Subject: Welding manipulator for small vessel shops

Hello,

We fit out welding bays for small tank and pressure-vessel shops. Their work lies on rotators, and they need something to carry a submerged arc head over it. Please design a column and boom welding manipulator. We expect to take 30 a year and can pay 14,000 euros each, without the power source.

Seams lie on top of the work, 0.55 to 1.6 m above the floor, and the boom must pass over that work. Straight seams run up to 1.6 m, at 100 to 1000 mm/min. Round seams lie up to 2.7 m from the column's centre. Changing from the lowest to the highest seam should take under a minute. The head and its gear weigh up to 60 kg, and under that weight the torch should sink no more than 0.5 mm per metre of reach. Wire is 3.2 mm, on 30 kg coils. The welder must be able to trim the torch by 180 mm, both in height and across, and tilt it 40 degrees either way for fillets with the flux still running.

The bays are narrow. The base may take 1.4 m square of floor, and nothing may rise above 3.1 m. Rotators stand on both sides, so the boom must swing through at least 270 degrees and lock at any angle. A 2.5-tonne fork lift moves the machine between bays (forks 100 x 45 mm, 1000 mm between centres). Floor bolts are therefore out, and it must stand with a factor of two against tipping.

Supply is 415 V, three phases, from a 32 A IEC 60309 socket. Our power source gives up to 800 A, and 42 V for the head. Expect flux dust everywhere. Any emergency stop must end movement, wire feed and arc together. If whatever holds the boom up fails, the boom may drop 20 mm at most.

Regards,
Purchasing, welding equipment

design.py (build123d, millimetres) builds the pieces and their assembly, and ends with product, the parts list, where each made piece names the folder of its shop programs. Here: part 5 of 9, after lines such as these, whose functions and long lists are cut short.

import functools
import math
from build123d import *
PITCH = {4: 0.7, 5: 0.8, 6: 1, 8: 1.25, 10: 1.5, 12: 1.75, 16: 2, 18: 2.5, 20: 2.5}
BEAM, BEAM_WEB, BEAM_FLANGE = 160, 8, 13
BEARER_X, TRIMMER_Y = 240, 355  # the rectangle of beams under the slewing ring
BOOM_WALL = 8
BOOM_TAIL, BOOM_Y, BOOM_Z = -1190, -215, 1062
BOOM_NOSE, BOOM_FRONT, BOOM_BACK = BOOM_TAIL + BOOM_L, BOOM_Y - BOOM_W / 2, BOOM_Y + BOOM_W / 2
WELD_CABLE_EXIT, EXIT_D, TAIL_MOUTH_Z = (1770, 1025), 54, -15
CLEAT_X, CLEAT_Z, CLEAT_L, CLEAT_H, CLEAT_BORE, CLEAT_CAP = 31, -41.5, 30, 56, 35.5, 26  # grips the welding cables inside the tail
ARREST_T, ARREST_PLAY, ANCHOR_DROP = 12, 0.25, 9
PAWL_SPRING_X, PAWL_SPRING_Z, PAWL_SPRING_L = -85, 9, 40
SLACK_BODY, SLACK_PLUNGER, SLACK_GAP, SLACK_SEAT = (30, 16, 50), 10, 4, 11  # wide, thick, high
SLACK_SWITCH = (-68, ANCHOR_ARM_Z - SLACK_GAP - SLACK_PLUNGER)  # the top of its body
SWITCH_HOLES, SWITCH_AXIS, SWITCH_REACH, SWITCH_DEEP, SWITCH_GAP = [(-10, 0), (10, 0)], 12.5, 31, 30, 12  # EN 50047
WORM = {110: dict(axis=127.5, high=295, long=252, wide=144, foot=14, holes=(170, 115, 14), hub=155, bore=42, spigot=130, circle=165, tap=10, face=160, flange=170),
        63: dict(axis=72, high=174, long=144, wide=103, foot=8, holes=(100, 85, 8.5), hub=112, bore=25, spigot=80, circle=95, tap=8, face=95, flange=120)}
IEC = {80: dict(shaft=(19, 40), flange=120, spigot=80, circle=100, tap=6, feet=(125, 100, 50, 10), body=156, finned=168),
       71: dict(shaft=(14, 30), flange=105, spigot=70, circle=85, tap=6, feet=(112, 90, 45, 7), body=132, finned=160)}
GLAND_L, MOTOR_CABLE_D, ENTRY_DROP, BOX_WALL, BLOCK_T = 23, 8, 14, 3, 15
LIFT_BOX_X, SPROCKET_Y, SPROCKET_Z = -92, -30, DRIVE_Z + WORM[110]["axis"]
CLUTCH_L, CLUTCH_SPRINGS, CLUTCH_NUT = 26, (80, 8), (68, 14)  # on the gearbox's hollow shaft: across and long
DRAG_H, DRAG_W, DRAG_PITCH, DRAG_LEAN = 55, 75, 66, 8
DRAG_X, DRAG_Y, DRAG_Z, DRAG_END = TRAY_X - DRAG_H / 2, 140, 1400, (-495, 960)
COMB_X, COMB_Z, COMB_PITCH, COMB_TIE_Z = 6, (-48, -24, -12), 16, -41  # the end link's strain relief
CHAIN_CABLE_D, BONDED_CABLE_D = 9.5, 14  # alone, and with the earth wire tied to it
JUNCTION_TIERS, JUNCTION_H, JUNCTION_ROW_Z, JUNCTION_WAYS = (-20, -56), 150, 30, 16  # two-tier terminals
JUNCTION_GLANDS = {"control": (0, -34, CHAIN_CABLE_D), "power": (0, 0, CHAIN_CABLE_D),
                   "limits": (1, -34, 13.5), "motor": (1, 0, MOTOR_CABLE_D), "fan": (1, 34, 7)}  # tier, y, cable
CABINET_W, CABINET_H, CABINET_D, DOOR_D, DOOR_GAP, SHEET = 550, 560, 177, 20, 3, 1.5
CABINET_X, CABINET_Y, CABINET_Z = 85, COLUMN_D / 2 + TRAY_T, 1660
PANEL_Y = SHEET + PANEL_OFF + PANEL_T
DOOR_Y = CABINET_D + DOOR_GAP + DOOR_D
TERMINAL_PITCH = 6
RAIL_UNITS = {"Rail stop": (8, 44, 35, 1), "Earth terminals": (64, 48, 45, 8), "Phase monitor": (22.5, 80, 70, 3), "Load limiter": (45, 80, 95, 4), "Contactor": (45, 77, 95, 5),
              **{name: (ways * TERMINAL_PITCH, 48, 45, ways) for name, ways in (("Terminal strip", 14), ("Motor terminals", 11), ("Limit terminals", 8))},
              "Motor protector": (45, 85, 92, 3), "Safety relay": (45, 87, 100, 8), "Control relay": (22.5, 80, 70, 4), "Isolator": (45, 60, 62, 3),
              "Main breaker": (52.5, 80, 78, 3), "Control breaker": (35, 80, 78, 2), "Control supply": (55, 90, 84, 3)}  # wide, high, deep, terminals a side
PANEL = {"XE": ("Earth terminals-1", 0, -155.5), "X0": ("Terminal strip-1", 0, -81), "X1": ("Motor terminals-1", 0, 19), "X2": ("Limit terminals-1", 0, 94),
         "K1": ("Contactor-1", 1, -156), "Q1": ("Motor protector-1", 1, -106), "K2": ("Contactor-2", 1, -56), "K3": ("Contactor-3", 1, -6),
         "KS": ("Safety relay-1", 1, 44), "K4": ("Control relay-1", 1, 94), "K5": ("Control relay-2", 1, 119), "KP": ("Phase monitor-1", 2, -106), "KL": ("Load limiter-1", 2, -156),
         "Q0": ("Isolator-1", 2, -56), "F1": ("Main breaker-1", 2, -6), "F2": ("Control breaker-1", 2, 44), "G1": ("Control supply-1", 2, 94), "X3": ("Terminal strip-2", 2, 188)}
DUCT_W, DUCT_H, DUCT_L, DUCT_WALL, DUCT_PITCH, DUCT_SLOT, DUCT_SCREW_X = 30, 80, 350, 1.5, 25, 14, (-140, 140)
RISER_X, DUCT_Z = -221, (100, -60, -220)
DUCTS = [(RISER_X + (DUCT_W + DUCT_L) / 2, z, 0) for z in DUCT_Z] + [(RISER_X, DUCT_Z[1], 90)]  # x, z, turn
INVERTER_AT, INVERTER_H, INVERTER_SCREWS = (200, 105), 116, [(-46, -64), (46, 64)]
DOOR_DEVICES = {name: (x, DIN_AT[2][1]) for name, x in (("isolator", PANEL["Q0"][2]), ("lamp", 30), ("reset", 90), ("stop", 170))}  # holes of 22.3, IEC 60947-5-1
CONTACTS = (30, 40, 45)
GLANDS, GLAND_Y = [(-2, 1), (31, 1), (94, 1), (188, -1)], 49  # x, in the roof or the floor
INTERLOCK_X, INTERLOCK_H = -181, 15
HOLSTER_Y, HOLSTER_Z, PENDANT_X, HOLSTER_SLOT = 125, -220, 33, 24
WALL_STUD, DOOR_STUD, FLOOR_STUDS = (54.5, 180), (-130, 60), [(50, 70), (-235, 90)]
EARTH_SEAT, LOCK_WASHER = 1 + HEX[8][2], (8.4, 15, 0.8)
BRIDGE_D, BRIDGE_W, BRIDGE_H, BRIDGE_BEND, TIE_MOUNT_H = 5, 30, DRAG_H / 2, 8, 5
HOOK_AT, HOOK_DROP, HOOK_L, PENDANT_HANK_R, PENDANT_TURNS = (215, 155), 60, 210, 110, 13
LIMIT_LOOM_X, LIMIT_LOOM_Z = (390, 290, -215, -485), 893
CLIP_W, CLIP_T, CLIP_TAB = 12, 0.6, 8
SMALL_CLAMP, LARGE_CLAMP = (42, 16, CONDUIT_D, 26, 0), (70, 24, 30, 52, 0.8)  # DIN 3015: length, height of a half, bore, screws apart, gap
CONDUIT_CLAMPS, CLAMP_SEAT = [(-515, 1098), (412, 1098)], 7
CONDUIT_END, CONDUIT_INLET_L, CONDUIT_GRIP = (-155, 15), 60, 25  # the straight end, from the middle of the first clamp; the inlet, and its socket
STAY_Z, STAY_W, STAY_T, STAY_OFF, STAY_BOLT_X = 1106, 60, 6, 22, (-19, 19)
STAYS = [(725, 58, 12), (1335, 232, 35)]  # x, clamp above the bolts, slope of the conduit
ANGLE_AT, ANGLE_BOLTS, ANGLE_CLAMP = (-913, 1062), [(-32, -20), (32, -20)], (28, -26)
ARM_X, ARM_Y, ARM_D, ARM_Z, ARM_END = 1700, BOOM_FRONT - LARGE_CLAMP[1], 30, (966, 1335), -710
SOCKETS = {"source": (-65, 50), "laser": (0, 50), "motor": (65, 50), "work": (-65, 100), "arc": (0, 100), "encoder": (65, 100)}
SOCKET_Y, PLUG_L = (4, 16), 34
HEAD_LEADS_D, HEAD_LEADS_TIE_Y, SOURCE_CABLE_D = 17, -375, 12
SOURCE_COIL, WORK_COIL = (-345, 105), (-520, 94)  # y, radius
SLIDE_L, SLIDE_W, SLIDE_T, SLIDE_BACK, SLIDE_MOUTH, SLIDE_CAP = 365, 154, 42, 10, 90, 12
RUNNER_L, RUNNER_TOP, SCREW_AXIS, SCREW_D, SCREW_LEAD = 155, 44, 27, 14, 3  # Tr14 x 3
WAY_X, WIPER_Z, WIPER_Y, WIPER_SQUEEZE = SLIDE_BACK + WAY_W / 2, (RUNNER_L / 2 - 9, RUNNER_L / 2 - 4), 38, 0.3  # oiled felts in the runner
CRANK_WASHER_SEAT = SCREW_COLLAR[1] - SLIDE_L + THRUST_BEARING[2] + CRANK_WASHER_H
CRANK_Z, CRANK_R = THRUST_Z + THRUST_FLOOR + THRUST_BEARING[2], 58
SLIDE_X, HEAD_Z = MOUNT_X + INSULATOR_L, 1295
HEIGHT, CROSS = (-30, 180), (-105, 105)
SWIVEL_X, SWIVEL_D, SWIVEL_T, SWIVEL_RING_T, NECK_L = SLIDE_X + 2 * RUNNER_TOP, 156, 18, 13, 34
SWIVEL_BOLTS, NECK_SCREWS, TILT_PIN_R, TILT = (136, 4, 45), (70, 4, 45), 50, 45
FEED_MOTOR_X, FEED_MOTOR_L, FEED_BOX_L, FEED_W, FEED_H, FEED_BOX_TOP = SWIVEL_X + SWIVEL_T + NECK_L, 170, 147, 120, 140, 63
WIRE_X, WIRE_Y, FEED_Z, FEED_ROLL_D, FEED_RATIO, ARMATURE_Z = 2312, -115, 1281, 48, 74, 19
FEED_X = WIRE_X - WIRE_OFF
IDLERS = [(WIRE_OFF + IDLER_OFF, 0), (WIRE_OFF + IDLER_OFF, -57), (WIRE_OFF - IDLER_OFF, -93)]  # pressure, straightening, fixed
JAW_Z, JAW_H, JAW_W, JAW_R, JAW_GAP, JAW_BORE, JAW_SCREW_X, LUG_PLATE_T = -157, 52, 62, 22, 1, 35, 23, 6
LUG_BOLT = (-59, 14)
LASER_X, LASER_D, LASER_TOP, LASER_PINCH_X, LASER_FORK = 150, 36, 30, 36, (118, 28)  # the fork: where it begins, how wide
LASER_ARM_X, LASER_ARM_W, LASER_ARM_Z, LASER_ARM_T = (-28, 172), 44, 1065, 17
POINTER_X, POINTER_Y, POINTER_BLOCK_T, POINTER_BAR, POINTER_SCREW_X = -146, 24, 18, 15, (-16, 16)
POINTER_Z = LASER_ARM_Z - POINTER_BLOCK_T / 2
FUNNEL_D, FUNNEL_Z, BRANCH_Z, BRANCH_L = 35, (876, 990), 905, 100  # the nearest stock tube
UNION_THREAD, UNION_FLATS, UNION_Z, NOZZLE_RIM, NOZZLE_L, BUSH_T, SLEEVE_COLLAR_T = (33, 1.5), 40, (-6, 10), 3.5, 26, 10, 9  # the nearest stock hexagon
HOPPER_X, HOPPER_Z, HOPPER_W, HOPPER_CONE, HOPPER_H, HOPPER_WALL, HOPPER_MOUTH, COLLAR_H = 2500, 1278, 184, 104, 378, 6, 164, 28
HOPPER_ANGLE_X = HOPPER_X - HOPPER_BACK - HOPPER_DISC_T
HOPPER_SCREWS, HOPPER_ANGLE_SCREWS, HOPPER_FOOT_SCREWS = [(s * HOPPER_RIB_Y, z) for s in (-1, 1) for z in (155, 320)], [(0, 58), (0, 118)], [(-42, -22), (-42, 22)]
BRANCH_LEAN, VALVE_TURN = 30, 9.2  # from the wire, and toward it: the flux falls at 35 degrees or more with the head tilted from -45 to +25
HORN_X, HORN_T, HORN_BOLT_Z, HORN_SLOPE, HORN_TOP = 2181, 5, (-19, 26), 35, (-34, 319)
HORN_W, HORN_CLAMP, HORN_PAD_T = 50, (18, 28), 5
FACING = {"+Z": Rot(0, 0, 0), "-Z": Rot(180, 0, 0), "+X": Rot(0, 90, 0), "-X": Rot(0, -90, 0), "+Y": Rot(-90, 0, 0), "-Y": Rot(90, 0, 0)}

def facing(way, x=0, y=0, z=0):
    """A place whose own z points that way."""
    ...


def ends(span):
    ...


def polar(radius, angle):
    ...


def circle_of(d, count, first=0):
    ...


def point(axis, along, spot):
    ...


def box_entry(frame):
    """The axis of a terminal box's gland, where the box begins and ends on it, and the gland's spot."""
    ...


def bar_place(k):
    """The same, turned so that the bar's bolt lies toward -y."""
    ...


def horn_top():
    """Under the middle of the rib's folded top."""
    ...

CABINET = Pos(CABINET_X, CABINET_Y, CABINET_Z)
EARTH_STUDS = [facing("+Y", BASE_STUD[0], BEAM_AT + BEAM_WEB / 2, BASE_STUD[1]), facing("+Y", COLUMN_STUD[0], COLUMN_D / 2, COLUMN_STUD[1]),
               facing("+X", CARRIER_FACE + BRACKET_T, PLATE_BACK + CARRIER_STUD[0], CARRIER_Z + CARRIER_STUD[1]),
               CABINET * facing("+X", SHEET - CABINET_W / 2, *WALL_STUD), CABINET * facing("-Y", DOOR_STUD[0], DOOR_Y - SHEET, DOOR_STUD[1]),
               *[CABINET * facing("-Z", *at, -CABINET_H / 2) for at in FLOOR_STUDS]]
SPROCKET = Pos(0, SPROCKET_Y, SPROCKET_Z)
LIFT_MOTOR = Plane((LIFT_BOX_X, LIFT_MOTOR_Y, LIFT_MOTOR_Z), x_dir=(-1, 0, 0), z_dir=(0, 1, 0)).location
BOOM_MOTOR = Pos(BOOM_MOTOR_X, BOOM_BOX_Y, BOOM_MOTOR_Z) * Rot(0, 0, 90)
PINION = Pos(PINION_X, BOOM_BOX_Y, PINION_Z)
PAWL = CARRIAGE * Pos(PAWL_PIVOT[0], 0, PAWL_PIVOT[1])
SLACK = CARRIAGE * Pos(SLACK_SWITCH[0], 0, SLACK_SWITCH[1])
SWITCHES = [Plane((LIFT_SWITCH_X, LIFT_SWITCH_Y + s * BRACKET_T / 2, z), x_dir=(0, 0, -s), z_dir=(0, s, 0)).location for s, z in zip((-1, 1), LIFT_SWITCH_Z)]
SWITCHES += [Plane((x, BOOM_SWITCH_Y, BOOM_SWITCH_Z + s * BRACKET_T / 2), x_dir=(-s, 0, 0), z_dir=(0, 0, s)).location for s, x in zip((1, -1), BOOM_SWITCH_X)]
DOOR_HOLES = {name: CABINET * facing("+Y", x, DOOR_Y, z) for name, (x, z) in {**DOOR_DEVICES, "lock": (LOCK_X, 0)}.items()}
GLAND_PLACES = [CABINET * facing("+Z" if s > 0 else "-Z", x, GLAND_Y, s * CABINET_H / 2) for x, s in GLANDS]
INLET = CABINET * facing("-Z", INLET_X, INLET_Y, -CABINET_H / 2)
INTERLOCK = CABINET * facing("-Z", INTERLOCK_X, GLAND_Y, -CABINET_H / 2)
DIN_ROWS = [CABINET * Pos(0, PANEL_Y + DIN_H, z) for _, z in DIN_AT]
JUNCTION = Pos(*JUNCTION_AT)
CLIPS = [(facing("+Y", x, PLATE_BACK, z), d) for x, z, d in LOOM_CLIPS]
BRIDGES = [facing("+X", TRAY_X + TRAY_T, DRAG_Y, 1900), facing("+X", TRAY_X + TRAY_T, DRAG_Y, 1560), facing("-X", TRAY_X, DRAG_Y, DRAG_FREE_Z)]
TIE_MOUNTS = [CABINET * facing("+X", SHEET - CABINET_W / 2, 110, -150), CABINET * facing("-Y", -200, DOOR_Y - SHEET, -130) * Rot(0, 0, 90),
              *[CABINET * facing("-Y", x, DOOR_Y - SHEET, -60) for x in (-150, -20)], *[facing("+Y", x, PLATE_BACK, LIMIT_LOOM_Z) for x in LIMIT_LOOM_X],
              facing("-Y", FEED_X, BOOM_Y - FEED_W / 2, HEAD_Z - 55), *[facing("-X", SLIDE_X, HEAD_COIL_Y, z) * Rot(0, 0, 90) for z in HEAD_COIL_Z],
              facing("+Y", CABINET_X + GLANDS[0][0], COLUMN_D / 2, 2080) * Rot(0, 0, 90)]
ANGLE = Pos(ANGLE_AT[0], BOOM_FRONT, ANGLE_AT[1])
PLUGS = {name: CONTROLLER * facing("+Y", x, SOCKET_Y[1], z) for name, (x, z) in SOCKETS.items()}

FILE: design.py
CLEAT = Pos(BOOM_TAIL + CLEAT_X, BOOM_Y, BOOM_Z + CLEAT_Z)
SLIDES = [Pos(SLIDE_X, BOOM_Y, HEAD_Z + HEIGHT[0] - RUNNER_L / 2), facing("-Y", SLIDE_X + RUNNER_TOP, BOOM_Y + SLIDE_L / 2, HEAD_Z)]
RUNNERS = [Pos(SLIDE_X, BOOM_Y, HEAD_Z), facing("-Y", SLIDE_X + RUNNER_TOP, BOOM_Y, HEAD_Z)]
SLIDE_FEET, SLIDE_HEADS = ([at * end for at in SLIDES] for end in (FACING["-Z"], Pos(0, 0, SLIDE_L)))
WASHER_SEATS = [at * Pos(0, 0, CRANK_WASHER_SEAT) for at in SLIDE_HEADS]
WAY_SIDES = [Pos(WAY_X, 0) * Rot(0, 0, turn) for turn in (180, 0)]
CRANKS = [at * Pos(SCREW_AXIS, 0, CRANK_Z) for at in SLIDES]
SWIVEL, NECK, FEED_MOTOR = (Pos(x, BOOM_Y, HEAD_Z) for x in (SWIVEL_X, SWIVEL_X + SWIVEL_T, FEED_MOTOR_X))
FEED = Pos(FEED_X, WIRE_Y, FEED_Z)
SETTER_PLACES = [FEED * bar_place(k) for k in (0, 1)]
IDLER_PLACES = [FEED * facing("+Y", x, 0, z) for x, z in IDLERS]
TORCH = Pos(WIRE_X, WIRE_Y, 0)
JAWS = TORCH * Pos(0, 0, FEED_Z + JAW_Z)
POINTER = TORCH * Pos(0, POINTER_Y, POINTER_Z)
LASER_PLUG = TORCH * Pos(LASER_X, 0, LASER_ARM_Z + LASER_TOP)
LASER_PINCH = [TORCH * facing(way, LASER_PINCH_X, s * LASER_ARM_W / 2, LASER_ARM_Z + LASER_ARM_T / 2) for way, s in (("+Y", 1), ("-Y", -1))]
LUGS = [JAWS * facing(way, LUG_BOLT[0], y, LUG_BOLT[1]) for way, y in (("+Y", -JAW_R), ("-Y", -JAW_R - LUG_PLATE_T))]
FUNNEL, SLEEVE_COLLAR = TORCH * Pos(0, 0, FUNNEL_Z[0]), TORCH * Pos(0, 0, FUNNEL_Z[1] + BUSH_T)
HOPPER = Pos(HOPPER_X, BOOM_Y, HOPPER_Z)
VALVE = HOPPER * Rot(0, 0, -VALVE_TURN)
HOPPER_FOOT = Pos(HOPPER_ANGLE_X, BOOM_Y, HEAD_Z + FEED_BOX_TOP)
HORN = Pos(HORN_X, BOOM_Y + FEED_W / 2, HEAD_Z)
CONDUIT_HOLDS = [ANGLE * Pos(*ANGLE_CLAMP, 4 + SMALL_CLAMP[1]),
                 *[facing("-Y", x, BOOM_FRONT - SMALL_CLAMP[1], z) for x, z in CONDUIT_CLAMPS],
                 *[facing("-Y", x, BOOM_FRONT - STAY_OFF - STAY_T - SMALL_CLAMP[1], STAY_Z + rise) * Rot(0, 0, slope) for x, rise, slope in STAYS],
                 HORN * horn_top() * Pos(*HORN_CLAMP, HORN_T + HORN_PAD_T + SMALL_CLAMP[1])]
CONDUIT_SOCKET, CONDUIT_MOUTH = (CONDUIT_HOLDS[0] * facing("+X", CONDUIT_END[0] - x) for x in (0, CONDUIT_INLET_L - CONDUIT_GRIP))
SHAFT_ENDS = [SPROCKET * facing("-X", LIFT_BOX_X - WORM[110]["hub"] / 2), PINION * facing("+Y", 0, WORM[63]["hub"] / 2 + CLUTCH_L)]
PAWL_SPRING = PAWL * Pos(PAWL_SPRING_X, ARREST_PLAY + ARREST_T / 2, PAWL_SPRING_Z)

# Materials, finishes and bought units
S235, S355, FREE_CUTTING, AL6061 = "mild steel S235", "structural steel S355", "free-cutting steel 11SMnPb30", "aluminium 6061-T6"
C45, CRMO, WEAR_STEEL, A356 = "steel C45", "alloy steel 42CrMo4", "wear steel 450 HB", "aluminium A356"
RED, BLUE, YELLOW, GREEN, CAST_GREY, TRACK = "#96131c paint", "#173f73 paint", "#fad201 paint", "#0d4a42 plastic", "#a5a198 paint", "#6b665e oiled"
SLEWING_RING = "flanged slewing ring 544 race, plain, 648 x 434 x 56"
BRUSH_UNIT = "sprung earthing brush 16 in holder M24 x 1.5"
LIFT_GEARBOX = "worm gearbox 110 with helical first stage, ratio 450, bore 42, motor 80 B14, 700 N m"
BOOM_GEARBOX = "worm gearbox 063 with planetary first stage, ratio 300, bore 25, motor 71 B14, 130 N m, with slip clutch set to 72 N m"
BRAKE_MOTOR = "IEC brake motor 80 B34, 0.75 kW, 1400 rpm, 415 V, spring brake 8 N m"
INVERTER_MOTOR = "IEC induction motor 71 B34, 0.25 kW, 1370 rpm, 415 V, with separate fan"
FEED_GEARMOTOR = "wire feed motor 42 V 200 W with worm gearbox, ratio 74"
PILLOW_BLOCK = "cast pillow block 208, bore 40, with two set screws"
DRAG_CHAIN = "drag chain 44 x 59 inside, R 100, 27 links and two end links"
LIMIT_SWITCH = "limit switch 31 wide, roller plunger, 1 NC with positive opening, 240 V 3 A, with 2 m lead"
SLIM_SWITCH = "miniature limit switch 30 x 16 x 50, plunger, 1 NC with positive opening, 240 V 1.5 A, with 2 m lead"
JUNCTION_BOX, WIRING_DUCT = "junction box 150 x 110 x 90, IP65, with 16 two-tier terminals and five glands", "slotted wiring duct 30 x 80, 350 long, with cover"
WELD_HINGE, DOOR_LOCK = "weld-on hinge 80 x 12", "quarter-turn cabinet lock with wing knob"
BRAKE_HUB, WIRE_REEL, WIRE_COIL = "reel hub 50 with friction brake and post clamp", "wire reel for 30 kg coils", "coil of 3.2 submerged arc wire on its basket, 30 kg"
WELD_CONTROLLER, FLUX_VALVE = "submerged arc process controller 42 V, with 24 V inputs for feed enable and travel, three travel contacts and emergency stop, 2 NC", "flux flap valve G1 with seal and 45 degree hose spigot"
CABLE_LUG = "crimp lug 120 mm2, M12, with shrink sleeve"
INTERLOCK_SOCKET = "circular panel socket M23, 12 poles, with flying leads and lock nut M20"
ISOLATOR, DOOR_HANDLE, POWER_LAMP = "main isolator 3-pole 32 A 415 V with extension shaft", "rotary handle with door coupling, lockable", "pilot lamp 22 mm, white LED 24 V"
RESET_BUTTON, STOP_BUTTON, GLAND = "push button 22 mm, 1 NO, 24 V", "emergency stop 22 mm, twist release, 2 NC", "cable gland M20 with lock nut"
WAYS = {"+X": (1, 0, 0), "-X": (-1, 0, 0), "+Y": (0, 1, 0), "-Y": (0, -1, 0), "+Z": (0, 0, 1), "-Z": (0, 0, -1)}


def made(material, finish, threads=None):
    return {"material": material, "finish": finish, **({"threads": threads} if threads else {})}


def unit(name, material, finish, grams, threads=None):
    return {"bought": name, "grams": grams, **made(material, finish, threads)}


def with_folders(pieces):
    return {name: piece if "bought" in piece else {"folder": name.lower().replace(" ", "_"), **piece} for name, piece in pieces.items()}


def thread(d, axis, span, *spots, pitch=None, male=False):
    low, high = ends(span)
    return [{"male": male, "d": d, "pitch": pitch or PITCH[d], "from": point(axis, low, spot), "to": point(axis, high, spot)} for spot in spots or [(0, 0)]]


def each(name, last, first=1, step=1):
    return [f"{name}-{k}" for k in range(first, last + 1, step)]


def earth_point(k):
    """Stud, back nut, washers and nut, in the order of fitting."""
    return [f"Earth stud-{k}", f"Earth nut-{2 * k - 1}", f"Earth washer-{k}", f"Earth lock washer-{k}", f"Earth nut-{2 * k}"]


def spot_of(place, x=0, y=0, z=0):
    return [round(v, 3) for v in (place * Pos(x, y, z)).position]


def way_of(place, way="+Z"):
    return [round(v, 6) for v in (place * Pos(*WAYS[way])).position - place.position]


def joined(how, one, many):
    return [[copy, one, how] for copy in many]


def paired(how, these, those):
    return [[a, b, how] for a, b in zip(these, those)]


def joint(name, kind, on, at, axis, span=None, moves=None, **more):
    return {"name": name, "type": kind, "on": on, "moves": moves or name, "at": list(at), "axis": list(WAYS[axis] if isinstance(axis, str) else axis), **({"range": list(span)} if span else {}), **more}


def put(copies, way=None, travel=60, **more):
    step = {"put": [copies] if isinstance(copies, str) else copies, **more}
    return {**step, "from": list(WAYS[way] if isinstance(way, str) else way), "travel": travel} if way else step


def singly(copies, way, travel):
    return [put(copy, way, travel) for copy in copies]


def group(name, steps, way=None, travel=60, **more):
    return [{"group": name, "steps": steps}, put("@" + name, way, travel, **more)]


def out_of_base(x, y):
    """From a ring bolt's nut down, and away from its beam's web."""
    if abs(x) < BEAM / 2:
        return [[0, 0, -30], [0, -math.copysign(60, y), 0]]
    return [[0, 0, -30], [math.copysign(45, x - math.copysign(BEARER_X, x)), 0, 0]]


def beam_under(x, y):
    """The beam through which that bolt of the slewing ring goes."""
    return f"Trimmer beam-{1 + (y > 0)}" if abs(x) < BEAM / 2 else f"Bearer beam-{1 + (x > 0)}"


def roller_steps(k):
    """Station k: bearings and spacer go into the roller, the axle through them, washer and screw on its end."""
    out, back = ("-Y", "+Y") if k <= 4 else ("+Y", "-Y")
    bearing = lambda n: [f"Roller bearing inner ring-{n}", f"Roller bearing outer ring-{n}"]
    return [put(f"Vee roller-{k}"), put(bearing(2 * k - 1), back, 20), put(f"Bearing spacer-{k}", out), put(bearing(2 * k), out, 20),
            put(f"Boom roller axle-{k}" if k <= 4 else f"Column roller axle-{k - 4}", back, 70), put(f"Roller washer-{k}", out, 10), put(f"Roller screw-{k}", out, 30)]


def idler_steps(k, way, *spacers):
    return group(f"idler {k}", [put(f"Idler roller-{k}"), put([f"Idler inner ring-{k}", f"Idler outer ring-{k}"], "+Y", 20), *map(put, spacers, ("-Y", "+Y"))], way)


def slide_frame(k):
    """What stands still in slide k."""
    pairs = ("Slide way", "Slide cap screw", "Crank cap screw", "Thrust spacer", "Thrust block screw")
    return [*[f"{name}-{k}" for name in ("Slide body", "Slide cap", "Crank cap", "Thrust block", "Crank spring washer", "Thrust bearing")],
            *each("Slide fixing screw", 4 * k, 4 * k - 3), *each("Gib screw", 4 * k + 12, 4 * k + 9), *each("Gib screw", 6 * k, 6 * k - 5),
            *each("Screw bush", 4, k, 2), *[copy for name in pairs for copy in each(name, 2 * k, 2 * k - 1)]]


def slide_steps(k, out, back):
    """Slide k is screwed on bare; then its ways, runner, screw, caps and crank go in."""
    bushed = lambda cap, n, way, travel: group(f"slide cap {n}", [put(f"{cap}-{k}"), put(f"Screw bush-{n}", back, 15)], way, travel)
    return [put(f"Slide body-{k}", "+X"), put(each("Slide fixing screw", 4 * k, 4 * k - 3), "+X"), put(each("Slide way", 2 * k, 2 * k - 1), out, 400),
            *group(f"runner {k}", [put(f"Slide runner-{k}"), put(f"Lead nut-{k}", back, 160), put(f"Lead screw-{k}", out, 280, lead=SCREW_LEAD, at=spot_of(CRANKS[k - 1])),
                                   put(each("Way wiper", 4 * k, 4 * k - 3), "+X", 40)], out, 400),
            put(each("Gib screw", 6 * k, 6 * k - 5), way_of(SLIDES[k - 1], "-Y"), 20), put(each("Gib screw", 4 * k + 12, 4 * k + 9), "+X", 20),
            *bushed("Slide cap", k, back, 20), put(each("Slide cap screw", 2 * k, 2 * k - 1), back, 30),
            *singly([f"Thrust bearing-{k + 2}", f"Crank spring washer-{k}"], out, 60), *bushed("Crank cap", k + 2, out, 60), put(each("Crank cap screw", 2 * k, 2 * k - 1), out, 30),
            put(each("Thrust spacer", 2 * k, 2 * k - 1), out), put(f"Thrust block-{k}", out), put(each("Thrust block screw", 2 * k, 2 * k - 1), out, 35), put(f"Thrust bearing-{k}", out, 30),
            *group(f"crank {k}", [put(f"Crank hub-{k}"), put(f"Crank arm-{k}", "-X", 25), put(f"Crank grip-{k}", out, 40)], out, 25), put(each("Crank pin", 4, k, 2), way_of(SLIDES[k - 1], "+Y"), 25)]


def cable(d, finish, *stops):
    """A stop is (body, point, way); without a way the cable runs smoothly through the point."""
    through = []
    for k, (body, at, *way) in enumerate(stops):
        along = Vector(WAYS[way[0]] if isinstance(way[0], str) else way[0]) if way else Vector(stops[min(k + 1, len(stops) - 1)][1]) - Vector(stops[max(k - 1, 0)][1])
        through.append([body, list(at), [round(v, 3) for v in along.normalized()]])
    return {"d": d, "finish": finish, "through": through}


def through(clamps, body="boom"):
    return [(body, spot_of(at), way_of(at, "+X")) for at in clamps]


def over(body, *points, shift=(0, 0, 0)):
    return [(body, tuple(Vector(at) + Vector(shift))) for at in points]

FEED_MOTOR_THREADS = (thread(8, "X", (0, 18), *circle_of(*NECK_SCREWS))
                      + thread(8, "Y", (FEED_W / 2 - 18, FEED_W / 2), *[(HORN_X - FEED_MOTOR_X, z) for z in HORN_BOLT_Z])
                      + thread(8, "Z", (FEED_BOX_TOP - 18, FEED_BOX_TOP), *[(HOPPER_ANGLE_X - FEED_MOTOR_X + x, y) for x, y in HOPPER_FOOT_SCREWS]))
NECK_THREAD, RING_THREAD = thread(22, "Z", (-14, 0), pitch=1.5, male=True), thread(22, "Z", (-SHEET - 5, -SHEET), pitch=1.5)
CONTROLLER_PARTS = [*[f"Controller {part}-1" for part in ("case", "frame", "back", "heat sink", "panel", "stop button")], *each("Controller knob", 3)]
CHEEKS, RIBS = ["Tail cheek-1", "Pawl cheek-1"], ["Upper carriage rib-1", "Lower carriage rib-1"]
MAIN_BEAMS = ["Main beam-1", "Rear main beam-1"]
ROLLER_RAILS = ["Lower boom rail-1"] * 2 + ["Upper boom rail-1"] * 2 + ["Column rail-1", "Column rail-2", "Column rail-2", "Column rail-1"]


# Wiring
BEFORE_THE_LIDS = "Tie mount-1"  # the last copy to go in while cabinet, ducts and terminal boxes are open


def heading(way):
    return list(WAYS[way] if isinstance(way, str) else way)


def wire_end(copy, by, at, out, **more):
    return {"on": copy, "by": by, "at": list(at), "out": heading(out), **more}


def ferrules(copy, place, out, pins):
    """Screw terminals; pins gives each one's spot in the place."""
    middle = [sum(spot[k] for spot in pins.values()) / len(pins) for k in range(3)]
    return wire_end(copy, "ferrule", spot_of(place, *middle), way_of(place, out), pins={pin: spot_of(place, *spot) for pin, spot in pins.items()})


def earth_ring(k, out):
    return wire_end(f"Earth stud-{k}", "ring M8", spot_of(EARTH_STUDS[k - 1], z=EARTH_SEAT), out, row=way_of(EARTH_STUDS[k - 1]))


def hold(at, along, **by):
    return {"at": list(at), "along": heading(along), **by}


def on_mount(k, loom_d):
    return hold(spot_of(TIE_MOUNTS[k - 1], z=TIE_MOUNT_H + loom_d / 2), way_of(TIE_MOUNTS[k - 1], "+X"), tie=f"Tie mount-{k}")


def on_bridge(k, side, d=CHAIN_CABLE_D):
    return hold(spot_of(BRIDGES[k - 1], 0, side * (BRIDGE_D + d) / 2, BRIDGE_H), "+Z", tie=f"Tie bridge-{k}")


def on_comb(side, d):
    return hold((DRAG_END[0] + COMB_X - d / 2, DRAG_Y + side * COMB_PITCH / 2, DRAG_END[1] + COMB_TIE_Z), "+Z", tie="Cable chain end-1")


def cabinet_gland(k):
    return hold(spot_of(GLAND_PLACES[k - 1], z=10), "+Z", by=f"Cable gland-{k}")


def junction_gland(name):
    tier, y, _ = JUNCTION_GLANDS[name]
    return hold(spot_of(JUNCTION, JUNCTION_TIERS[tier], y, -(JUNCTION_H + GLAND_L) / 2), "+Z", by="Junction box-1")


def under(name, z):
    """The point at that height below a gland of the junction box."""
    return [*junction_gland(name)["at"][:2], z]


def junction_end(name, ways):
    x = JUNCTION_TIERS[JUNCTION_GLANDS[name][0]]
    return ferrules("Junction box-1", JUNCTION, "-Z", {str(k): (x, (k - (JUNCTION_WAYS + 1) / 2) * TERMINAL_PITCH, JUNCTION_ROW_Z) for k in ways})


def motor_end(copy, place, frame):
    """The terminals in a motor's box, and its gland."""
    axis, near, far, spot = box_entry(frame)
    row = way_of(place, "+Z" if axis == "X" else "+X")
    return (wire_end(copy, "ferrule", spot_of(place, *point(axis, far - BLOCK_T, spot)), way_of(place, "-" + axis), row=row, pitch=9),
            hold(spot_of(place, *point(axis, near - GLAND_L / 2, spot)), way_of(place, "+" + axis), by=copy))


def dressed(*via, **more):
    """A run that the fitter bends along its points."""
    return {"via": [list(stop) if isinstance(stop, tuple) else stop for stop in via], "dressed": True, **more}


def ducted(duct, *via):
    return {"via": list(via), "in": duct}


def multicore(kind, d, start, finish, nets, these, those, colours, amps):
    cores = [[net, str(a), str(b), colour, 0 if net == "PE" else amps] for net, a, b, colour in zip(nets, these, those, colours)]
    return {"kind": kind, "d": d, "from": start, "to": finish, "cores": cores}


def coil(middle, radius, first, last, step):
    """Spare length, coiled about x from one angle to the other."""
    x, y, z = middle
    return [[round(v, 1) for v in (x + step * (turn - first) / 360, y + polar(radius, turn)[0], z + polar(radius, turn)[1])] for turn in range(first, last + 1, 30)]


# Terminals of the rail units, above and below. XE, X0 (24 V, bridged in sevens), X1 (motors), X2 (limits) and X3 (pendant) are numbered.
TERMINALS = {"Q0": ("2 4 6", "1 3 5"), "F1": ("1 3 5", "2 4 6"), "F2": ("2 4", "1 3"), "Q1": ("1 3 5", "2 4 6"), "G1": ("L1 L2 PE", "+ ++ -"),
             "KS": ("A1 13 23 33 43 44 S34 A2", "S33 S11 S12 S21 S22 14 24 34"), "KP": ("L1 L2 L3", "11 12 14"), "KL": ("I1 I2 L2 L3", "11 12 14"),
             **dict.fromkeys(("K1", "K2", "K3"), ("1 3 5 21 A1", "2 4 6 22 A2")), **dict.fromkeys(("K4", "K5"), ("A2 12 21 24", "A1 11 14 22"))}
INVERTER_TERMINALS = {"U1": (60, "L1 L2 L3 PE U V W E"), "U2": (110, "0V DI1 DI2 STO"), "U4": (135, "RA RB DO")}  # depth from the plate
FEED_WIRE, POWER_WIRE, CONTROL_WIRE, EARTH_WIRE = "6 mm2 black", "1.5 mm2 black", "0.75 mm2 blue", "6 mm2 green-yellow"
WELDING_AMPS = 800
PHASES = [(n, 2 * n - 1, 2 * n, "UVW"[n - 1]) for n in (1, 2, 3)]
# Net, wire, amps, and the terminals that it links in turn
NETS = [
    *[net for n, i, o, phase in PHASES for net in (
        (f"L{n}", FEED_WIRE, 3.5, f"XI.L{n} Q0.{i}"), (f"1L{n}", FEED_WIRE, 3.5, f"Q0.{o} F1.{i}"), (f"2L{n}", POWER_WIRE, 3.2, f"F1.{o} K1.{i}"),
        (f"3L{n}", POWER_WIRE, 1.9, f"Q1.{i} K1.{o} U1.L{n}"), (f"2L{n}", POWER_WIRE, 0.02, f"K1.{i} KP.L{n}"),
        (f"LIFT {phase}", POWER_WIRE, 1.9, f"K3.{6 - i} K2.{i} X1.{n}"), (f"BOOM {phase}", POWER_WIRE, 0.8, f"U1.{phase} X1.{4 + n}"))],
    *[net for n, i, o, _ in PHASES[:2] for net in ((f"2L{n}", POWER_WIRE, 0.5, f"F1.{o} F2.{i}"), (f"5L{n}", POWER_WIRE, 0.4, f"G1.L{n} F2.{o} X1.{8 + n}"))],
    ("4L1", POWER_WIRE, 1.9, "Q1.2 KL.I1"), ("6L1", POWER_WIRE, 1.9, "KL.I2 K2.2 K3.2"), *[(f"4L{n}", POWER_WIRE, 1.9, f"KL.L{n} Q1.{o} K2.{o} K3.{o}") for n, _, o, _ in PHASES[1:]],
    ("PE", EARTH_WIRE, 0, "XI.PE XE.1"), ("PE", EARTH_WIRE, 0, "XE.2 wall.1"),
    *[("PE", "2.5 mm2 green-yellow", 0, link) for link in ("XE.3 door.1", "XE.4 U1.PE", "XE.5 G1.PE", "XE.6 X1.4", "XE.7 X1.11", "U1.E X1.8", "XE.8 X0.14")],
    *[("+24V", CONTROL_WIRE, 1, link) for link in ("G1.+ X0.1", "X0.2 KP.11", "X0.3 KS.13", "X0.4 KS.23", "X0.5 KS.33", "X0.7 lamp.X1")],
    *[("0V", "0.75 mm2 white", 1, link) for link in ("G1.- X0.8", "X0.9 K1.A2 K2.A2 K3.A2 U2.0V", "X0.10 KS.A2 K4.A2 K5.A2", "X0.11 XW.6", "X0.13 lamp.X2")],
    *[(net, CONTROL_WIRE, 0.25, link) for net, link in {
        # The emergency stops of door, pendant and welding controller in series, in two channels; reset is taken only while the main contactor has dropped
        "STOP A1": "KS.S11 stop.11", "STOP A2": "stop.12 X3.1", "STOP A3": "X3.2 XW.1", "STOP A4": "XW.2 KS.S12",
        "STOP B1": "KS.S21 stop.21", "STOP B2": "stop.22 X3.3", "STOP B3": "X3.4 XW.3", "STOP B4": "XW.4 KS.S22",
        "RESET 1": "KS.S33 reset.13", "RESET 2": "reset.14 K1.22", "RESET 3": "K1.21 KS.S34",
        # The phase monitor feeds the safety relay: a lost or swapped phase drops all that an emergency stop drops, and takes a reset
        "PHASES GOOD": "KP.14 KS.A1",
        # The safety relay frees the main contactor, the inverter, the pendant and the power source
        "MAIN ON": "KS.14 K1.A1", "TORQUE ON": "KS.24 U2.STO", "READY": "U4.RA KS.34 X3.5", "ARC FREE 1": "XW.7 KS.43", "ARC FREE 2": "KS.44 XW.8",
        # The inverter's relay opens on a trip or without power, and takes the 24 V from the wire feed and the travel latch. Its output DO is high while the
        # boom travels: on a long seam the welding controller stops wire and arc as soon as it falls
        "FEED FREE": "U4.RB XW.5", "TRAVELLING": "U4.DO XW.9",
        # Up and down while held: button, the other contactor's break contact, limit switch, load limiter (up) or slack switch (down), coil
        "UP KEY": "X3.6 K3.22", "UP": "K3.21 X2.1", "UP FREE": "X2.2 KL.11", "RUN UP": "KL.14 K2.A1", "DOWN KEY": "X3.7 K2.22", "DOWN": "K2.21 X2.3", "DOWN FREE": "X2.4 K3.A1",
        # Pendant or welding controller starts out or in. They latch through the controller's weld-end contact and the pendant's stop button, until
        # one of these or the limit switch opens; each relay locks the other out
        "OUT": "XW.10 K4.14 X3.8 X2.5", "OUT FREE": "X2.6 K5.21", "RUN OUT": "K5.22 K4.A1 U2.DI1",
        "IN": "XW.11 K5.14 X3.9 X2.7", "IN FREE": "X2.8 K4.21", "RUN IN": "K4.22 K5.A1 U2.DI2", "HOLD": "XW.12 X3.14", "LATCH": "X3.10 K5.11 K4.11"}.items()],
]
PENDANT_NETS = ["STOP A2", "STOP A3", "STOP B2", "STOP B3", "READY", "UP KEY", "DOWN KEY", "OUT", "IN", "LATCH", "+10V", "SPEED", "SPEED 0V", "HOLD"]  # its stop button lies between HOLD and LATCH
HEAD_STOP_NETS, SOURCE_STOP_NETS = ["STOP A3", "STOP A4", "STOP B3", "STOP B4", "FEED FREE", "0V"], ["ARC FREE 1", "ARC FREE 2"]
TRAVEL_NETS = ["TRAVELLING", "OUT", "IN", "HOLD"]  # the controller's input, and its contacts from FEED FREE: two that make briefly, one that breaks
LIMIT_NETS = [f"{way}{free}" for way in ("UP", "DOWN", "OUT", "IN") for free in ("", " FREE")]
BOOM_NETS, FAN_NETS, MOTOR_CORES = ["BOOM U", "BOOM V", "BOOM W", "PE"], ["5L1", "5L2", "PE"], ["brown", "black", "grey", "green-yellow"]


def rail_terminals(tag, side):
    count = RAIL_UNITS[PANEL[tag][0][:-2]][3]
    return TERMINALS[tag][side < 0].split() if tag in TERMINALS else [str(k + 1) for k in range(count)]


def rail_end(tag, side, pins):
    copy, rail, x = PANEL[tag]
    (wide, high, deep, count), names = RAIL_UNITS[copy[:-2]], rail_terminals(tag, side)
    return ferrules(copy, DIN_ROWS[rail], "+Z" if side > 0 else "-Z", {str(pin): (x + wide * ((names.index(str(pin)) + 0.5) / count - 0.5), 0.6 * deep, side * high / 2) for pin in pins})


def panel_loom():
    """Single wires in the ducts, which join in the upright one; a spiral-wrapped loop crosses the hinge to the door."""
    used, wires = {}, []
    for net, size, amps, link in NETS:
        stops = []
        for tag, pin in (terminal.split(".") for terminal in link.split()):
            side = 0 if tag not in PANEL else 1 if pin in rail_terminals(tag, 1) and PANEL[tag][1] else -1
            name = tag + ("", " above", " below")[side]
            used.setdefault((name, tag, side), []).append(pin)
            stops.append(f"{name}.{pin}")
        wires += [[net, a, b, size, amps] for a, b in zip(stops, stops[1:])]

    inside, deep = functools.partial(spot_of, CABINET), PANEL_Y + DUCT_H / 2
    ends = {name: rail_end(tag, side, pins) for (name, tag, side), pins in used.items() if side}
    taps = {name: PANEL[tag][1] - (side > 0) for name, tag, side in used if side} | {"XI": 2, "XW": 2, "U1": 1, "U2": 1, "U4": 1}
    ends["XI"] = ferrules("Mains inlet-1", INLET, "-Z", {pin: (*spot, 0) for pin, spot in zip(("L1", "L2", "L3", "PE"), circle_of(30.3, 4))})
    ends["XW"] = ferrules("Interlock socket-1", INTERLOCK, "-Z", {str(pin): (*spot, -9) for pin, spot in enumerate(circle_of(14, 9) + circle_of(5, 3), 1)}) | {"by": "lead"}
    for tag, (y, pins) in INVERTER_TERMINALS.items():
        ends[tag] = inverter_end(y, pins.split(), -35)
    for name in ("lamp", "reset", "stop"):
        pins, copy = used[name, name, 0], {"lamp": "Lamp holder-1", "reset": "Reset contacts-1", "stop": "Emergency stop contacts-1"}[name]
        ends[name] = ferrules(copy, DOOR_HOLES[name], "-Y", {pin: (7 * (k - (len(pins) - 1) / 2), -CONTACTS[1] / 2, -28) for k, pin in enumerate(pins)})
    ends |= {"wall": earth_ring(4, "-Z"), "door": earth_ring(5, "-Z")}

    holds = {"middle": hold(inside(RISER_X, deep, DUCT_Z[1] + 60), "+Z"), "top": hold(inside(RISER_X, deep, DUCT_Z[0] - 35), "+Z"), **{f"tie {k}": on_mount(k, 9) for k in (1, 2, 3, 4)}}
    runs = [ducted("Upright duct-1", "middle", 0, "top")]
    for k, (middle, z, _) in enumerate(DUCTS[:3]):
        duct, fork, last = f"Wiring duct-{k + 1}", None, None
        row = sorted((ends[name]["at"][0] - CABINET_X, name) for name in taps if taps[name] == k)
        for x, name in row:
            if not fork or x > last + DUCT_PITCH and name != row[-1][1]:
                before, fork, last = fork, f"fork {name}", x
                holds[fork] = hold(inside(min(max(x - 35, RISER_X + DUCT_W), middle + DUCT_L / 2), deep, z), "+X")
                runs.append(ducted(duct, before, 0, fork) if before else dressed("middle" if k else "top", 0, inside(RISER_X, deep, z), fork))
            runs.append(dressed(fork, 0, [*ends[name]["at"][:2], CABINET_Z + z], name))
    runs += [dressed("top", 0, inside(RISER_X, deep, 130), [*ends["wall"]["at"][:2], CABINET_Z + 130], "wall"),
             dressed("middle", 0, inside(RISER_X, deep, DUCT_Z[1] + DUCT_PITCH), inside(-264, deep, DUCT_Z[1] + DUCT_PITCH), inside(-264, 110, -110), "tie 1")]
    behind = DOOR_Y - SHEET - TIE_MOUNT_H - 4.5
    runs += [{"via": ["tie 1", 245, inside(-235, 150, -235), "tie 2"], "cover": "spiral"}, dressed("tie 2", 0, inside(-200, behind, -60), "tie 3", 0, "tie 4"),
             dressed("tie 3", 0, inside(DOOR_STUD[0], behind, -60), "door"), *[dressed("tie 4", 0, inside(DOOR_DEVICES[name][0], DOOR_Y - 28, -60), name) for name in ("lamp", "reset", "stop")]]
    return {"name": "Panel", "after": BEFORE_THE_LIDS, "ends": ends, "holds": holds, "runs": runs, "wires": wires}


def inverter_end(y, pins, first):
    return ferrules("Boom inverter-1", CABINET * Pos(INVERTER_AT[0], PANEL_Y, INVERTER_AT[1]), "-Z", {pin: (first + 10 * k, y, -INVERTER_H / 2) for k, pin in enumerate(pins)})


def speed_loom():
    """The speed knob's three wires, twisted and kept out of the ducts."""
    pins = ["10V", "AI", "COM"]
    ends = {"X3": rail_end("X3", 1, (11, 12, 13)), "U3": inverter_end(INVERTER_TERMINALS["U2"][0], pins, 15)}
    bends = [[*ends[name]["at"][:2], CABINET_Z + z] for name, z in (("X3", -90), ("U3", -20))]
    return {"name": "Speed setting", "after": BEFORE_THE_LIDS, "ends": ends, "runs": [dressed("X3", 0, *bends, "U3", cover="twisted")],
            "wires": [[net, f"X3.{k}", f"U3.{pin}", "0.5 mm2 violet", 0.01] for net, k, pin in zip(PENDANT_NETS[10:], (11, 12, 13), pins)]}


def column_bond():
    ends = {"cabinet": earth_ring(6, "-X"), "column": earth_ring(2, "+Z")}
    (_, y, z), (x, back, _) = ends["cabinet"]["at"], ends["column"]["at"]
    return {"name": "Column bond", "after": BEFORE_THE_LIDS, "ends": ends, "runs": [dressed("cabinet", 0, (x + 25, y, z), (x, back, z - 15), "column")], "wires": [["PE", "cabinet.1", "column.1", EARTH_WIRE, 0]]}


def site_bond():
    """From the base to the workshop's earth bar."""
    stud = earth_ring(1, "-X")
    x, y, z = stud["at"]
    return {"name": "Site bond", "ends": {"base": stud, "site": {"by": "open", "at": [x - 120, y, z], "out": heading("+X")}}, "runs": [dressed("base", 0, "site")], "wires": [["PE", "base.1", "site.1", EARTH_WIRE, 0]]}


def interlock_lead():
    """It runs with the mains lead to the power source. Two cores end on the source's stop input; ten go on in the controller's cable to the head."""
    nets = HEAD_STOP_NETS + SOURCE_STOP_NETS + TRAVEL_NETS
    plug, ways = wire_end("Interlock socket-1", "M23 12", spot_of(INTERLOCK, z=INTERLOCK_H + PLUG_L), "-Z", drawn="Interlock plug-1"), range(1, len(nets) + 1)
    source = {"by": "open", "body": "column", "at": spot_of(INTERLOCK, 0, -180, INTERLOCK_H + PLUG_L + 130), "out": heading("-Y")}
    return {"name": "Interlock lead", "ends": {"cabinet": plug, "source": source}, "runs": [["cabinet", 260, "source"]],
            "cables": [multicore("12x0.5 screened cable", 10, "cabinet", "source", nets, ways, ways, ["black"] * len(nets), 0.25)]}


def lift_cable():
    motor, gland = motor_end("Lift motor-1", LIFT_MOTOR, 80)
    tie = on_mount(14, MOTOR_CABLE_D)
    return {"name": "Lift motor", "after": BEFORE_THE_LIDS, "ends": {"X1": rail_end("X1", 1, range(1, 5)), "motor": motor}, "holds": {"roof": cabinet_gland(1), "column": tie, "gland": gland},
            "runs": [["X1", 96, "roof", 143, "column", 678, [80, 250, 2280], [70, 334, 2520], "gland", 88, "motor"]],
            "cables": [multicore("4x1.5 cable", MOTOR_CABLE_D, "X1", "motor", ["LIFT U", "LIFT V", "LIFT W", "PE"], range(1, 5), range(1, 5), MOTOR_CORES, 1.9)]}


def pendant_lead():
    """10 m, coiled on its hook."""
    ways, plug = range(1, len(PENDANT_NETS) + 1), spot_of(CABINET, CABINET_W / 2 + PENDANT_X, HOLSTER_Y, HOLSTER_Z)
    turns = coil(spot_of(CABINET, GLANDS[3][0], HOOK_AT[1], 10 - CABINET_H / 2 - HOOK_DROP - PENDANT_HANK_R), PENDANT_HANK_R, 180, 180 + 360 * PENDANT_TURNS, -12)
    return {"name": "Pendant", "after": "Pendant-1", "ends": {"X3": rail_end("X3", -1, ways), "pendant": wire_end("Pendant-1", "lead", plug, "-Z")}, "holds": {"floor": cabinet_gland(4)},
            "runs": [["X3", 121, "floor", 9880, *turns, [160, 150, 1090], [270, 170, 1050], [380, 215, 1150], "pendant"]],
            "cables": [multicore("14x0.5 cable", CHAIN_CABLE_D, "X3", "pendant", PENDANT_NETS, ways, ways, ["black"] * len(ways), 0.25)]}


def chain_cable(name, side, d, gland, strip, ways, box_ways, lengths, *cable):
    """Over the cabinet's roof, down inside the tray, under its edge, through the chain, and in a loop into the junction box."""
    (kind, nets, colours, amps), (arch, turn, loop) = cable, lengths
    y, leaning = DRAG_Y + side * (BRIDGE_D + CHAIN_CABLE_D) / 2, way_of(Rot(0, -DRAG_LEAN, 0))
    holds = {"roof": cabinet_gland(gland), **{f"tie {k}": on_bridge(k, side) for k in (1, 2)}, "tray": on_bridge(3, side, d) | {"along": leaning},
             "chain end": on_comb(side, d) | {"along": leaning}, "gland": junction_gland(name)}
    return {"name": f"Carriage {name}", "after": BEFORE_THE_LIDS, "ends": {strip: rail_end(strip, 1, ways), "box": junction_end(name, box_ways)}, "holds": holds,
            "runs": [[strip, 96, "roof", arch, [-60, y + 30, 2060], "tie 1", 340, "tie 2", turn, [-200, y, 1370], [-240, y, 1295], [-290, y, 1370], [DRAG_X, y, 1500], "tray"],
                     {"via": ["tray", 1716, "chain end"], "chain": True}, ["chain end", loop, [-515, 65, 740], "gland", 116, "box"]],
            "cables": [multicore(kind, CHAIN_CABLE_D, strip, "box", nets, ways, box_ways, colours, amps)]}


def bonded(harness):
    """An earth wire goes with it through the chain, from the cabinet to the carriage."""
    ends = {"cabinet": earth_ring(7, "-X"), "stud": earth_ring(3, "-Z")}
    (_, y, z), (x, lane, _), (end, *_), (*stud, _) = ends["cabinet"]["at"], harness["holds"]["tray"]["at"], harness["holds"]["chain end"]["at"], ends["stud"]["at"]
    runs = [["cabinet", 480, [x + 30, y - 25, z - 40], [x - 12, lane - 6, DRAG_Z], "tray"], dressed("chain end", 0, (end + 10, lane, 850), (*stud, 850), "stud")]
    return harness | {"ends": harness["ends"] | ends, "runs": harness["runs"] + runs, "wires": [["PE", "cabinet.1", "stud.1", EARTH_WIRE + " flex", 0]]}


def chain_cables():
    numbered = ["black"] * 3 + ["green-yellow"]
    return [bonded(chain_cable("power", -1, BONDED_CABLE_D, 2, "X1", range(5, 12), range(9, 16), (480, 700, 425), "7x1 screened grey chain cable", BOOM_NETS + FAN_NETS, numbered + numbered[1:], 0.8)),
            chain_cable("control", 1, CHAIN_CABLE_D, 3, "X2", range(1, 9), range(1, 9), (565, 680, 445), "12x0.5 chain cable", LIMIT_NETS, ["black"] * 8, 0.25)]


def carriage_cables():
    motor, gland = motor_end("Boom motor-1", BOOM_MOTOR, 71)
    yield {"name": "Boom motor", "after": BEFORE_THE_LIDS, "ends": {"box": junction_end("motor", range(9, 13)), "motor": motor}, "holds": {"gland": junction_gland("motor"), "entry": gland},
           "runs": [["motor", 65, "entry", 930, [-570, -45, 1125], [-625, -70, 1050], [-600, -70, 770], [-545, -45, 680], [-490, -20, 760], "gland", 116, "box"]],
           "cables": [multicore("4x1 screened grey cable", MOTOR_CABLE_D, "box", "motor", BOOM_NETS, range(9, 13), range(1, 5), MOTOR_CORES, 0.8)]}
    fan = wire_end("Boom motor-1", "lead", spot_of(BOOM_MOTOR, 0, 126, IEC[71]["finned"] + 95), "-X")
    yield {"name": "Fan", "after": BEFORE_THE_LIDS, "ends": {"box": junction_end("fan", range(13, 16)), "fan": fan}, "holds": {"gland": junction_gland("fan")},
           "runs": [["fan", 940, [-635, -35, 1350], [-665, -20, 1200], [-660, 10, 950], [-675, 30, 800], [-620, 39, 735], "gland", 116, "box"]],
           "cables": [multicore("3x1 grey cable", JUNCTION_GLANDS["fan"][2], "box", "fan", FAN_NETS, range(13, 16), range(1, 4), MOTOR_CORES[1:], 0.1)]}


def limit_loom():
    """The five switches' own leads, along the back of the carriage plate: tied, and in screwed clips where they pass the column."""
    ends = {f"switch {k}": wire_end(f"Limit switch-{k}", "lead", spot_of(at, 0, -55, SWITCH_DEEP / 2), way_of(at, "-Y")) for k, at in enumerate(SWITCHES, 1)}
    ends["slack"] = wire_end("Slack switch-1", "lead", spot_of(SLACK, 0, SLACK_BODY[1] / 2, -SLACK_BODY[2]), "-Z")
    holds = {f"tie {k}": on_mount(k + 4, d) for k, d in enumerate((9, 12, 13.5, 13.5), 1)} | {"gland": junction_gland("limits")}
    holds |= {f"clip {k}": hold(spot_of(at, z=CLIP_T + d / 2), "+X", by=copy) for k, ((at, d), copy) in enumerate(zip(CLIPS, [*each("Loom clip", 4), "Lead clip-1"]), 1)}
    runs = []
    for k, (at, tie, length) in enumerate(zip(SWITCHES, (2, 2, 1, 1), (285, 350, 326, 265)), 1):
        x, y, z = spot_of(at, 0, -90, SWITCH_DEEP / 2)
        runs.append([f"switch {k}", length, [x, y, z - 60], f"tie {tie}"])
    taut = ["tie 1", "tie 2", "clip 1", "clip 2", "clip 3", "clip 4", "tie 3"]
    runs += [[a, round(math.dist(holds[a]["at"], holds[b]["at"]), 1), b] for a, b in zip(taut, taut[1:])]
    (x, y, z), (_, lane, _) = holds["clip 5"]["at"], holds["tie 3"]["at"]
    runs.append(dressed("slack", 0, (SLACK_SWITCH[0], y, z), "clip 5", 0, (x - 18, y, z), (x - 58, lane, LIMIT_LOOM_Z), "tie 3"))
    runs += [{"via": ["tie 3", 278, [-280, -101, LIMIT_LOOM_Z], [-420, -101, LIMIT_LOOM_Z], "tie 4", 300, [-590, -100, 850], [-590, -60, 790], "gland"], "cover": "sleeve"}, ["gland", 120, "box"]]
    nets = dict(enumerate(LIMIT_NETS, 1)) | {JUNCTION_WAYS: "DOWN LINK"}  # the lower limit and the slack switch lie in series
    ways = {"switch 2": (1, 2), "switch 1": (3, JUNCTION_WAYS), "slack": (JUNCTION_WAYS, 4), "switch 4": (5, 6), "switch 3": (7, 8)}
    return {"name": "Limit switches", "after": BEFORE_THE_LIDS, "ends": ends | {"box": junction_end("limits", nets)}, "holds": holds, "runs": runs,
            "cables": [multicore("2x0.5 cable", 5, "box", name, [nets[k] for k in pair], pair, (1, 2), ("brown", "blue"), 0.25) for name, pair in ways.items()]}


def controller_end(name):
    k = list(SOCKETS).index(name) + 1
    return wire_end("Controller back-1", "M23 19", spot_of(PLUGS[name], z=PLUG_L), way_of(PLUGS[name]), drawn=f"Controller plug-{k}", keyed="coded inserts")


def hank_on_arm(y, radius, cable_d, turns):
    """Spare length that hangs from the controller's arm, each turn tied: the ties, and the way through them."""
    spots = [polar((ARM_D + cable_d) / 2, 180 + (k - turns / 2) * 3.2 * cable_d) for k in range(turns + 1)]
    ties = {f"turn {k}": hold((ARM_X + x, y, ARM_Z[1] + z), "+Y", tie="Controller arm-1") for k, (x, z) in enumerate(spots)}
    via = ["turn 0"]
    for k in range(turns):
        via += [round(2 * math.pi * radius), *coil((ARM_X - ARM_D / 2 - (turns - k) * cable_d, y, ARM_Z[1] - radius), radius, 150, 390, 0), f"turn {k + 1}"]
    return ties, via


def welding_bundle():
    """Two welding cables and the controller's cable, from the power source through the boom. That cable has twisted pairs for 42 V, bus, both stop channels, the feed's enable and the boom's travel."""
    (x, z), (ties, turns) = WELD_CABLE_EXIT, hank_on_arm(*SOURCE_COIL, SOURCE_CABLE_D, 2)
    lugs = {f"lug {k}": wire_end("Current plate-1", "ring M12", spot_of(JAWS, LUG_BOLT[0] - 58, side, LUG_BOLT[1]), "-X", drawn=f"Welding cable lug-{k}", row=heading(way))
            for k, side, way in ((1, 9.5 - JAW_R, "+Y"), (2, -9.5 - JAW_R - LUG_PLATE_T, "-Y"))}
    ends = {"source": {"by": "open", "body": "boom", "at": spot_of(CLEAT, -CLEAT_X - 25), "out": heading("+X")}, "controller": controller_end("source") | {"fitted_in_place": True}, **lugs}
    holds = {"tail": hold(spot_of(CLEAT), "+X", by="Cable clamp cap-1"), "nose": hold((x, BOOM_FRONT + BOOM_WALL / 2, z), (*polar(1, -68), 0), by="Exit grommet-1"), **ties}
    runs = [["source", CLEAT_X + 25, "tail", 2959, [x - 120, BOOM_Y + 10, z - 10], "nose"],
            ["controller", 645, [1640, -440, 1260], [1645, -345, 1130], [1650, -270, 1235], *turns, 480, [1675, -440, 1230], [1740, -380, 1080], "nose"],
            ["nose", 745, [1850, -325, 1000], [1990, -200, 1000], "lug 1"], ["nose", 730, [1850, -325, 1025], [1990, -235, 1010], "lug 2"]]
    control = [("42V", "brown 1.5 mm2", 6), ("42V RETURN", "blue 1.5 mm2", 6), ("BUS H", "white", 0.05), ("BUS L", "grey", 0.05), *[(net, "black", 0.25) for net in HEAD_STOP_NETS + TRAVEL_NETS]]
    return {"name": "Welding bundle", "ends": ends, "holds": holds, "runs": runs,
            "cables": [*[multicore("1x120 welding cable H01N2-D", 19.2, "source", lug, ["WELD"], [k], [1], ["black"], WELDING_AMPS / 2) for k, lug in enumerate(lugs, 1)],
                       {"kind": "14x0.5 screened twisted-pair cable", "d": SOURCE_CABLE_D, "from": "source", "to": "controller",
                        "cores": [[net, str(k + 2), str(k), colour, amps] for k, (net, colour, amps) in enumerate(control, 1)]}]}
